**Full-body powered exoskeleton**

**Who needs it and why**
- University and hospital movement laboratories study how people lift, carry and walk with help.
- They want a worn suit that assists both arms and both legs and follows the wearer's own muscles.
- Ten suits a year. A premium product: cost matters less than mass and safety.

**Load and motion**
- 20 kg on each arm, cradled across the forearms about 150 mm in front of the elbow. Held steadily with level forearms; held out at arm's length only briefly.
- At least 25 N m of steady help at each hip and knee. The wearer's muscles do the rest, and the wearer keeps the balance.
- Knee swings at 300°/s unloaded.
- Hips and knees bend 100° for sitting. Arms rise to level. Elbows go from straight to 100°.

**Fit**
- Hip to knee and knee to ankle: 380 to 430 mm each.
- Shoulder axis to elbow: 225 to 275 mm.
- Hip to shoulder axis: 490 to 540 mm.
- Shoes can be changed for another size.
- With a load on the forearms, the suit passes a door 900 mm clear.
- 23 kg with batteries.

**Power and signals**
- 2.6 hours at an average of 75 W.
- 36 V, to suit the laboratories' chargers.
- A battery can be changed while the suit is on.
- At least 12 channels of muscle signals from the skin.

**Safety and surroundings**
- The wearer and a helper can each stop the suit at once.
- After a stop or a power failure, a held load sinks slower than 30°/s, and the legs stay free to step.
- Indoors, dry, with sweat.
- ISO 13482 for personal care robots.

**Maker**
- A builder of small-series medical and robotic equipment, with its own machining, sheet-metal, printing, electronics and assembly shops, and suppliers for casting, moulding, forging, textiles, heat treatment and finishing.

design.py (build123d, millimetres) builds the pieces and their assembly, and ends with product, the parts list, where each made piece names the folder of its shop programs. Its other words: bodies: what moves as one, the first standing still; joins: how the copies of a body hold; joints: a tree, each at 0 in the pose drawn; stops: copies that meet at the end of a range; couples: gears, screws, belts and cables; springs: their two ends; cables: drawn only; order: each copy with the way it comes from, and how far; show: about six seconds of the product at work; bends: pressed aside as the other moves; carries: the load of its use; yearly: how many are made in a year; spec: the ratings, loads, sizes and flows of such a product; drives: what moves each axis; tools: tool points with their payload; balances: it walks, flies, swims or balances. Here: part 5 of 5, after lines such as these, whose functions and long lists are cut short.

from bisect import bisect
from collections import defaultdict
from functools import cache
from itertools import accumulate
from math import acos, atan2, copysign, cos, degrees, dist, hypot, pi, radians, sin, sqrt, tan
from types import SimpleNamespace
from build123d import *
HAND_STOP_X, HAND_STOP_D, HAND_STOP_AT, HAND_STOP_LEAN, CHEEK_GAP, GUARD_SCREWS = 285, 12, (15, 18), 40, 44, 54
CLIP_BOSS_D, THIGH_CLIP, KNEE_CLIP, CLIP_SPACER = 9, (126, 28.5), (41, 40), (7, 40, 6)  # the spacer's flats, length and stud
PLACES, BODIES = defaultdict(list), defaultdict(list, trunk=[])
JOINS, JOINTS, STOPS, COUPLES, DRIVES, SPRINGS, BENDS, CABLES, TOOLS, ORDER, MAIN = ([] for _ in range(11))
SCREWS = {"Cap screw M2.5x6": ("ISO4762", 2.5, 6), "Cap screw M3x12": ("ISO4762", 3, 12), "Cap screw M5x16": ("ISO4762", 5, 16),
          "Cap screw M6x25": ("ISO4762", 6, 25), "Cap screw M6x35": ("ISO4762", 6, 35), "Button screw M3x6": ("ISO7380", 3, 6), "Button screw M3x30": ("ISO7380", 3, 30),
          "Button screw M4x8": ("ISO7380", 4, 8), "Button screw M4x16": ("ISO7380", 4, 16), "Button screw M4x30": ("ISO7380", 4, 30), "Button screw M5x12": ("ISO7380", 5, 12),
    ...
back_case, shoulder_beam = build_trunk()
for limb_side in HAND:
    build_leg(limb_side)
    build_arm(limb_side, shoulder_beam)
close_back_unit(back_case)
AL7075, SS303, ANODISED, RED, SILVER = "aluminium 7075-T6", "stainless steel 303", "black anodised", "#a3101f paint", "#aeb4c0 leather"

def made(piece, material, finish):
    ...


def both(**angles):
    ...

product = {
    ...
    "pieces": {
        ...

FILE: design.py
        **made("Waist frame", "aluminium 6061-T6", ANODISED),
        **made("Belt anchor", AL7075, ANODISED),
        **made("Stirrup", AL7075, ANODISED),
        **made("Upper stay", "aluminium 5052-H32", ANODISED),
        **made("Forearm stay", "aluminium 5052-H32", ANODISED),
        **made("Swivel pin", "case-hardening steel 16MnCr5", "chrome"),
        **made("Swivel cap", SS303, "stainless steel"),
        "Swivel scale": dict(bought="self-adhesive absolute magnetic scale 8 x 1", grams=2, finish="black plastic"),
        "Swivel sensor": dict(bought="magnetic read head, angle sensor 3.3 V, analogue output", grams=3, finish="black plastic"),
        "Spread sensor": dict(bought="Hall angle sensor 3.3 V, analogue output", grams=4, finish="black plastic"),
        "Sensor magnet": dict(bought="diametral sensor magnet 6 x 2.5", grams=0.5, finish="steel"),
        "Set screw M3x4": dict(bought="set screw ISO 4029 M3 x 4", grams=0.2, finish="blackened steel", threads=[{"male": True, "d": 3, "pitch": 0.5, "from": [0, 0, 4], "to": [0, 0, 0]}]),
        **made("Spring post", "alloy steel 42CrMo4", "chrome"),
        **made("Pivot pin", SS303, "stainless steel"),
        "Spread pin": dict(bought="grooved clevis pin 10 x 76, stainless", grams=49, finish="stainless steel", material=SS303),
        **made("Stay pivot", SS303, "stainless steel"),
        **made("Needle spacer", AL7075, ANODISED),
        **made("Return spring", "stainless steel 304", "stainless steel"),
        "Pivot bush": dict(bought="flanged polymer plain bearing 20 x 23 x 7", grams=2, finish="dark grey plastic"),
        "Spread bush": dict(bought="flanged polymer plain bearing 10 x 12 x 10", grams=1, finish="dark grey plastic"),
        "Washer M6": dict(bought="ISO7089 M6"),
        "Magnet": dict(bought="MAGNET 8x3"),
        **made("Thigh cover", "PA12", RED),
        **made("Thigh sleeve", "PA12", RED),
        **made("Ankle cover", "PA12", RED),
        **made("Arm cover", "PA12", RED),
        **made("Forearm scoop", "PA12", RED),
        **made("Stop guard", "PA12", RED),
        **made("Left swivel bracket", AL7075, ANODISED),
        **made("Left shank cover", "PA12", RED),
        **made("Left shoulder shell", "PA12", RED),
        "Left shoe": dict(bought="left strap shoe, size EU 42, sole slotted for the stirrup", grams=400, finish="white plastic", material="leather"),
        **made("Right swivel bracket", AL7075, ANODISED),
        **made("Right shank cover", "PA12", RED),
        **made("Right shoulder shell", "PA12", RED),
        "Right shoe": dict(bought="right strap shoe, size EU 42, sole slotted for the stirrup", grams=400, finish="white plastic", material="leather"),
        "Sole force sensor": dict(bought="force sensor disc 25 mm, 1000 N", grams=2, finish="black plastic"),
        **made("Thigh cuff", AL7075, ANODISED),
        **made("Shank cuff", AL7075, ANODISED),
        **made("Upper cuff", AL7075, ANODISED),
        **made("Forearm cuff", AL7075, ANODISED),
        **made("Thigh cuff block", AL7075, ANODISED),
        **made("Shank cuff block", AL7075, ANODISED),
        **made("Thigh strap", "fabric", "black fabric"),
        **made("Thigh liner", "foam", "black foam"),
        "Cuff buckle": dict(bought="side-release buckle for 38 mm webbing, adjustable at both ends", grams=14, finish="#2b2d33 plastic"),
        "Thigh adjuster": dict(bought="contoured slide for 38 mm webbing, thigh size", grams=4, finish="#2b2d33 plastic"),
        **made("Shank strap", "fabric", "black fabric"),
        **made("Shank liner", "foam", "black foam"),
        "Shank adjuster": dict(bought="contoured slide for 38 mm webbing, shank size", grams=4, finish="#2b2d33 plastic"),
        **made("Upper arm strap", "fabric", "black fabric"),
        **made("Upper arm liner", "foam", "black foam"),
        **made("Arm strap", "fabric", "black fabric"),
        **made("Arm liner", "foam", "black foam"),
        "Arm adjuster": dict(bought="contoured slide for 38 mm webbing, arm size", grams=4, finish="#2b2d33 plastic"),
        **made("Pouch back", "leather", SILVER),
        **made("Pouch gusset", "leather", SILVER),
        **made("Pouch front", "leather", SILVER),
        **made("Amplifier tray", "PA12", "black plastic"),
        "Piping": dict(bought="leather piping 4 mm, 700 long", grams=6, finish=SILVER, material="leather"),
        "Zip": dict(bought="coil zip no. 5, 690 long, with two sliders", grams=12, finish="#8d929c fabric", material="fabric"),
        **made("Back case", "PA12", "black paint"),
        **made("Back lid", "PA12", "black paint"),
        **made("Lumbar plate", AL7075, ANODISED),
        **made("Lumbar block", "PA12", "black plastic"),
        **made("Lumbar pad", "foam", "black foam"),
        **made("Back pad", "foam", "black foam"),
        **made("Shoulder pad", "foam", "black foam"),
        **made("Hip pad", "foam", "black foam"),
        **made("Hip belt", "fabric", "black fabric"),
        "Hip belt buckle": dict(bought="side-release buckle for 50 mm webbing, adjustable at both ends", grams=20, finish="#2b2d33 plastic"),
        **made("Waist belt", "fabric", "#5c626e fabric"),
        "Belt buckle": dict(bought="two-part ring buckle for 50 mm webbing, with ladder locks", grams=25, finish="chrome"),
        "Zip pull": dict(bought="coil zip no. 5, 690 long, with two sliders", grams=3, finish="chrome"),
        "Grommet": dict(bought="strain-relief grommet for a 10 mm hole", grams=1, finish="black rubber", material="rubber EPDM"),
        "Cable clip": dict(bought="nylon P-clip for 6 mm cable", grams=1, finish="black plastic"),
        "Cable tie": dict(bought="nylon cable tie 100 x 2.5, 80 N", grams=0.2, finish="black plastic", material="PA6"),
        "Frame tie": dict(bought="nylon cable tie 200 x 4.8, 220 N", grams=1, finish="black plastic", material="PA6"),
        "Clip spacer": dict(bought="hexagon spacer M4 x 40, male and female, aluminium", grams=4.5, finish="aluminium",
                            threads=[{"male": True, "d": 4, "pitch": 0.7, "from": [0, 0, 0], "to": [0, 0, -CLIP_SPACER[2]]},
                                     {"male": False, "d": 4, "pitch": 0.7, "from": [0, 0, CLIP_SPACER[1]], "to": [0, 0, CLIP_SPACER[1] - CLIP_SPACER[2] - 2]}]),
        "Main computer": dict(bought="Pico-ITX computer 12 V 8 W with CAN, WLAN and tilt sensor", grams=140, finish="dark grey plastic"),
        "Electrode amplifier": dict(bought="isolated 16-channel biosignal amplifier, USB 5 V 1 W", grams=80, finish="aluminium"),
        "Electrode leads": dict(bought="set of snap leads with skin electrodes for 16 muscles, on one push-pull plug", grams=70, finish="dark grey plastic"),
        "Battery pack": dict(bought="lithium-ion battery pack 36 V 3.2 Ah, 115 Wh, with protection and thermistor", grams=600, finish="dark grey plastic"),
        "Battery socket": dict(bought="battery blade connector 30 A, with thermistor contacts", grams=8, finish="black plastic"),
        "Emergency stop button": dict(bought="latching emergency stop button 16 mm, 60 V 1 A", grams=22, finish="red plastic", threads=[{"male": True, "d": 16, "pitch": 1, "from": [0, 0, 0], "to": [0, 0, -12]}]),
        "Button nut": dict(bought="panel nut M16 x 1", grams=2, finish="black plastic", threads=[{"male": False, "d": 16, "pitch": 1, "from": [0, 0, 0], "to": [0, 0, 4]}]),
        "Hand stop button": dict(bought="latching emergency stop button 12 mm, 60 V 1 A", grams=10, finish="red plastic", threads=[{"male": True, "d": HAND_STOP_D, "pitch": 1, "from": [0, 0, 0], "to": [0, 0, -11]}]),
        "Hand stop nut": dict(bought="panel nut M12 x 1", grams=1, finish="black plastic", threads=[{"male": False, "d": HAND_STOP_D, "pitch": 1, "from": [0, 0, 0], "to": [0, 0, 3]}]),
        "Split grommet 3": dict(bought="split strain-relief grommet 14 x 14 for 3 mm cable", grams=2, finish="black rubber", material="rubber EPDM"),
        "Split grommet 4": dict(bought="split strain-relief grommet 14 x 14 for 4 mm cable", grams=2, finish="black rubber", material="rubber EPDM"),
        "Split grommet 6": dict(bought="split strain-relief grommet 14 x 14 for 6 mm cable", grams=2, finish="black rubber", material="rubber EPDM"),
        "Main switch": dict(bought="SWITCH rocker"),
        "Assist keypad": dict(bought="self-adhesive four-key keypad", grams=10, finish="dark grey plastic"),
        "Camera": dict(bought="bullet camera 12 mm, USB 5 V", grams=12, finish="chrome"),
        "Microphone": dict(bought="panel microphone 8 mm", grams=4, finish="chrome"),
        "Electrode socket": dict(bought="keyed push-pull socket for the electrode leads", grams=12, finish="chrome", threads=[{"male": True, "d": 14, "pitch": 1, "from": [0, 0, 0], "to": [0, 0, -16]}]),
        "Socket nut": dict(bought="panel nut M14 x 1", grams=2, finish="chrome", threads=[{"male": False, "d": 14, "pitch": 1, "from": [0, 0, 0], "to": [0, 0, 3]}]),
        **{piece: {"bought": f"{norm} {'M' * (norm != 'TAPPING')}{m}x{long}"} for piece, (norm, m, long) in SCREWS.items()},
        "Sunk tapping screw 2.9x13": dict(bought="countersunk tapping screw ISO 14586, ST2.9 x 13", grams=0.5, finish="zinc steel",
                                          threads=[{"male": True, "d": 2.9, "pitch": -1.1, "from": [0, 0, -1.3], "to": [0, 0, -13]}]),
    },
    "bodies": dict(BODIES),
    "joins": JOINS,
    "joints": JOINTS,
    "stops": STOPS,
    "couples": COUPLES,
    "springs": SPRINGS,
    "bends": BENDS,
    "drives": DRIVES,
    "tools": TOOLS,
    "balances": True,  # it is the wearer who keeps the balance
    # Rails. Battery: two packs, 36 V, 24 A at peak, each through its own fuse and relay. The supervisor on the power board joins them only when they are within 0.5 V.
    # Motor rail: 36 V, 24 A, behind the main relay, which closes once the rail is charged through a resistor with a relay and a 250 mA fuse of its own.
    # Logic rail: 36 V, 0.7 A, from either pack through its own diode and 1.5 A fuse, and the main switch, for the drivers' controllers and for the converter
    # that gives computer, relays and buzzer 12 V, 2 A. USB: 5 V, 0.5 A, from the computer. Each driver makes its own 12 V and 3.3 V.
    # One 6 mm harness a limb runs from the power board to the hip or shoulder driver, and on to the knee or elbow driver. The motor rail has two ETFE cores of 0.75 mm2
    # and two contacts each way, good for 11 A together, behind a fuse of 10 A (leg) or 7.5 A (arm); the drivers share that out. Logic, CAN and stop loop have 0.25 mm2.
    # Its free loops: the hip's from a tie on the waist frame to one in the thigh cover; the thigh length's from a clip on the thigh plate to the root of the sleeve's horn;
    # the knee's from the horn's tip to a clip on the shank; the swivel's from the back unit's grommet to a tie in the shoulder's cover; the shoulder's from a second tie there
    # to the clip on the upper arm; the elbow's from that clip to a tie in the elbow's cover.
    # CAN runs at 500 kbit/s from a crystal at every node; the star is terminated with 60 ohms at its centre.
    # Each driver feeds its motor (3.5 mm lead, 15 A at peak) and reads its Hall sensors and thermistor (2 mm) and potentiometer (1.5 mm). The knee drivers read
    # the soles' force sensors (3 mm), the shoulder drivers the sensors of swivel and spread (2 mm).
    # Stop loop: 12 V, fused at 1 A, through a button at each thumb (3 mm, to the elbow driver) and the helper's on the back lid (3 mm) to the coils of all relays,
    # so two contacts in series open on every way to the motor rail. Its end also goes to each driver's break inputs, which halt the bridge without software.
    # The supervisor finds a welded contact by the volts behind it, and waits for a keypad before it closes again. It reads each pack's volts and thermistor (2 mm);
    # it sounds the buzzer at a fifth of the charge, and has the drives lower their load at a tenth.
    # There are no friction brakes or fans. Arms: on a stop, or with no power at all, the break contacts of a relay on each driver short the windings, and 20 kg sink
    # at about 15 degrees a second. Legs: they have no such relay, and a stop opens their bridges, so the wearer can step; a knee's driver then shorts its windings
    # only while its own sole is loaded and the knee gives way.
    # The main switch goes to the power board (3 mm); keypads, camera and electrode amplifier to the computer (3 and 4 mm). A 1.5 mm wire ties the frame to ground.
    "cables": CABLES,
    "order": ORDER + MAIN,  # each cable is plugged in before the cover over its socket goes on
    "show": [
        {"move": both(swivel=-14, elbow=20), "seconds": 0.7},
        {"move": {"left hip": 45, "left knee": 70, "left ankle": 12, "right shoulder": 20, "left shoulder": -12}, "seconds": 0.9},
        {"move": both(hip=0, knee=0, ankle=0, shoulder=0), "seconds": 0.7},
        {"move": {"right hip": 45, "right knee": 70, "right ankle": 12, "left shoulder": 20, "right shoulder": -12}, "seconds": 0.9},
        {"move": both(hip=0, knee=0, ankle=0, shoulder=20), "seconds": 0.7},
        {"move": both(shoulder=55, elbow=-35), "seconds": 0.9},
        {"move": both(shoulder=20, elbow=25), "seconds": 0.9},
        {"move": both(shoulder=0, elbow=0, swivel=0), "seconds": 0.8},
    ],
    "carries": [{"on": ["Left swivel bracket-1", "Right swivel bracket-1"], "newtons": 590}, {"on": ["Forearm cuff-1", "Forearm cuff-2"], "newtons": 392}],
    "spec": {"size": [690, None, 1600], "grams": 23000, "volts": 36, "watts": 75, "run_hours": 2.6},
}
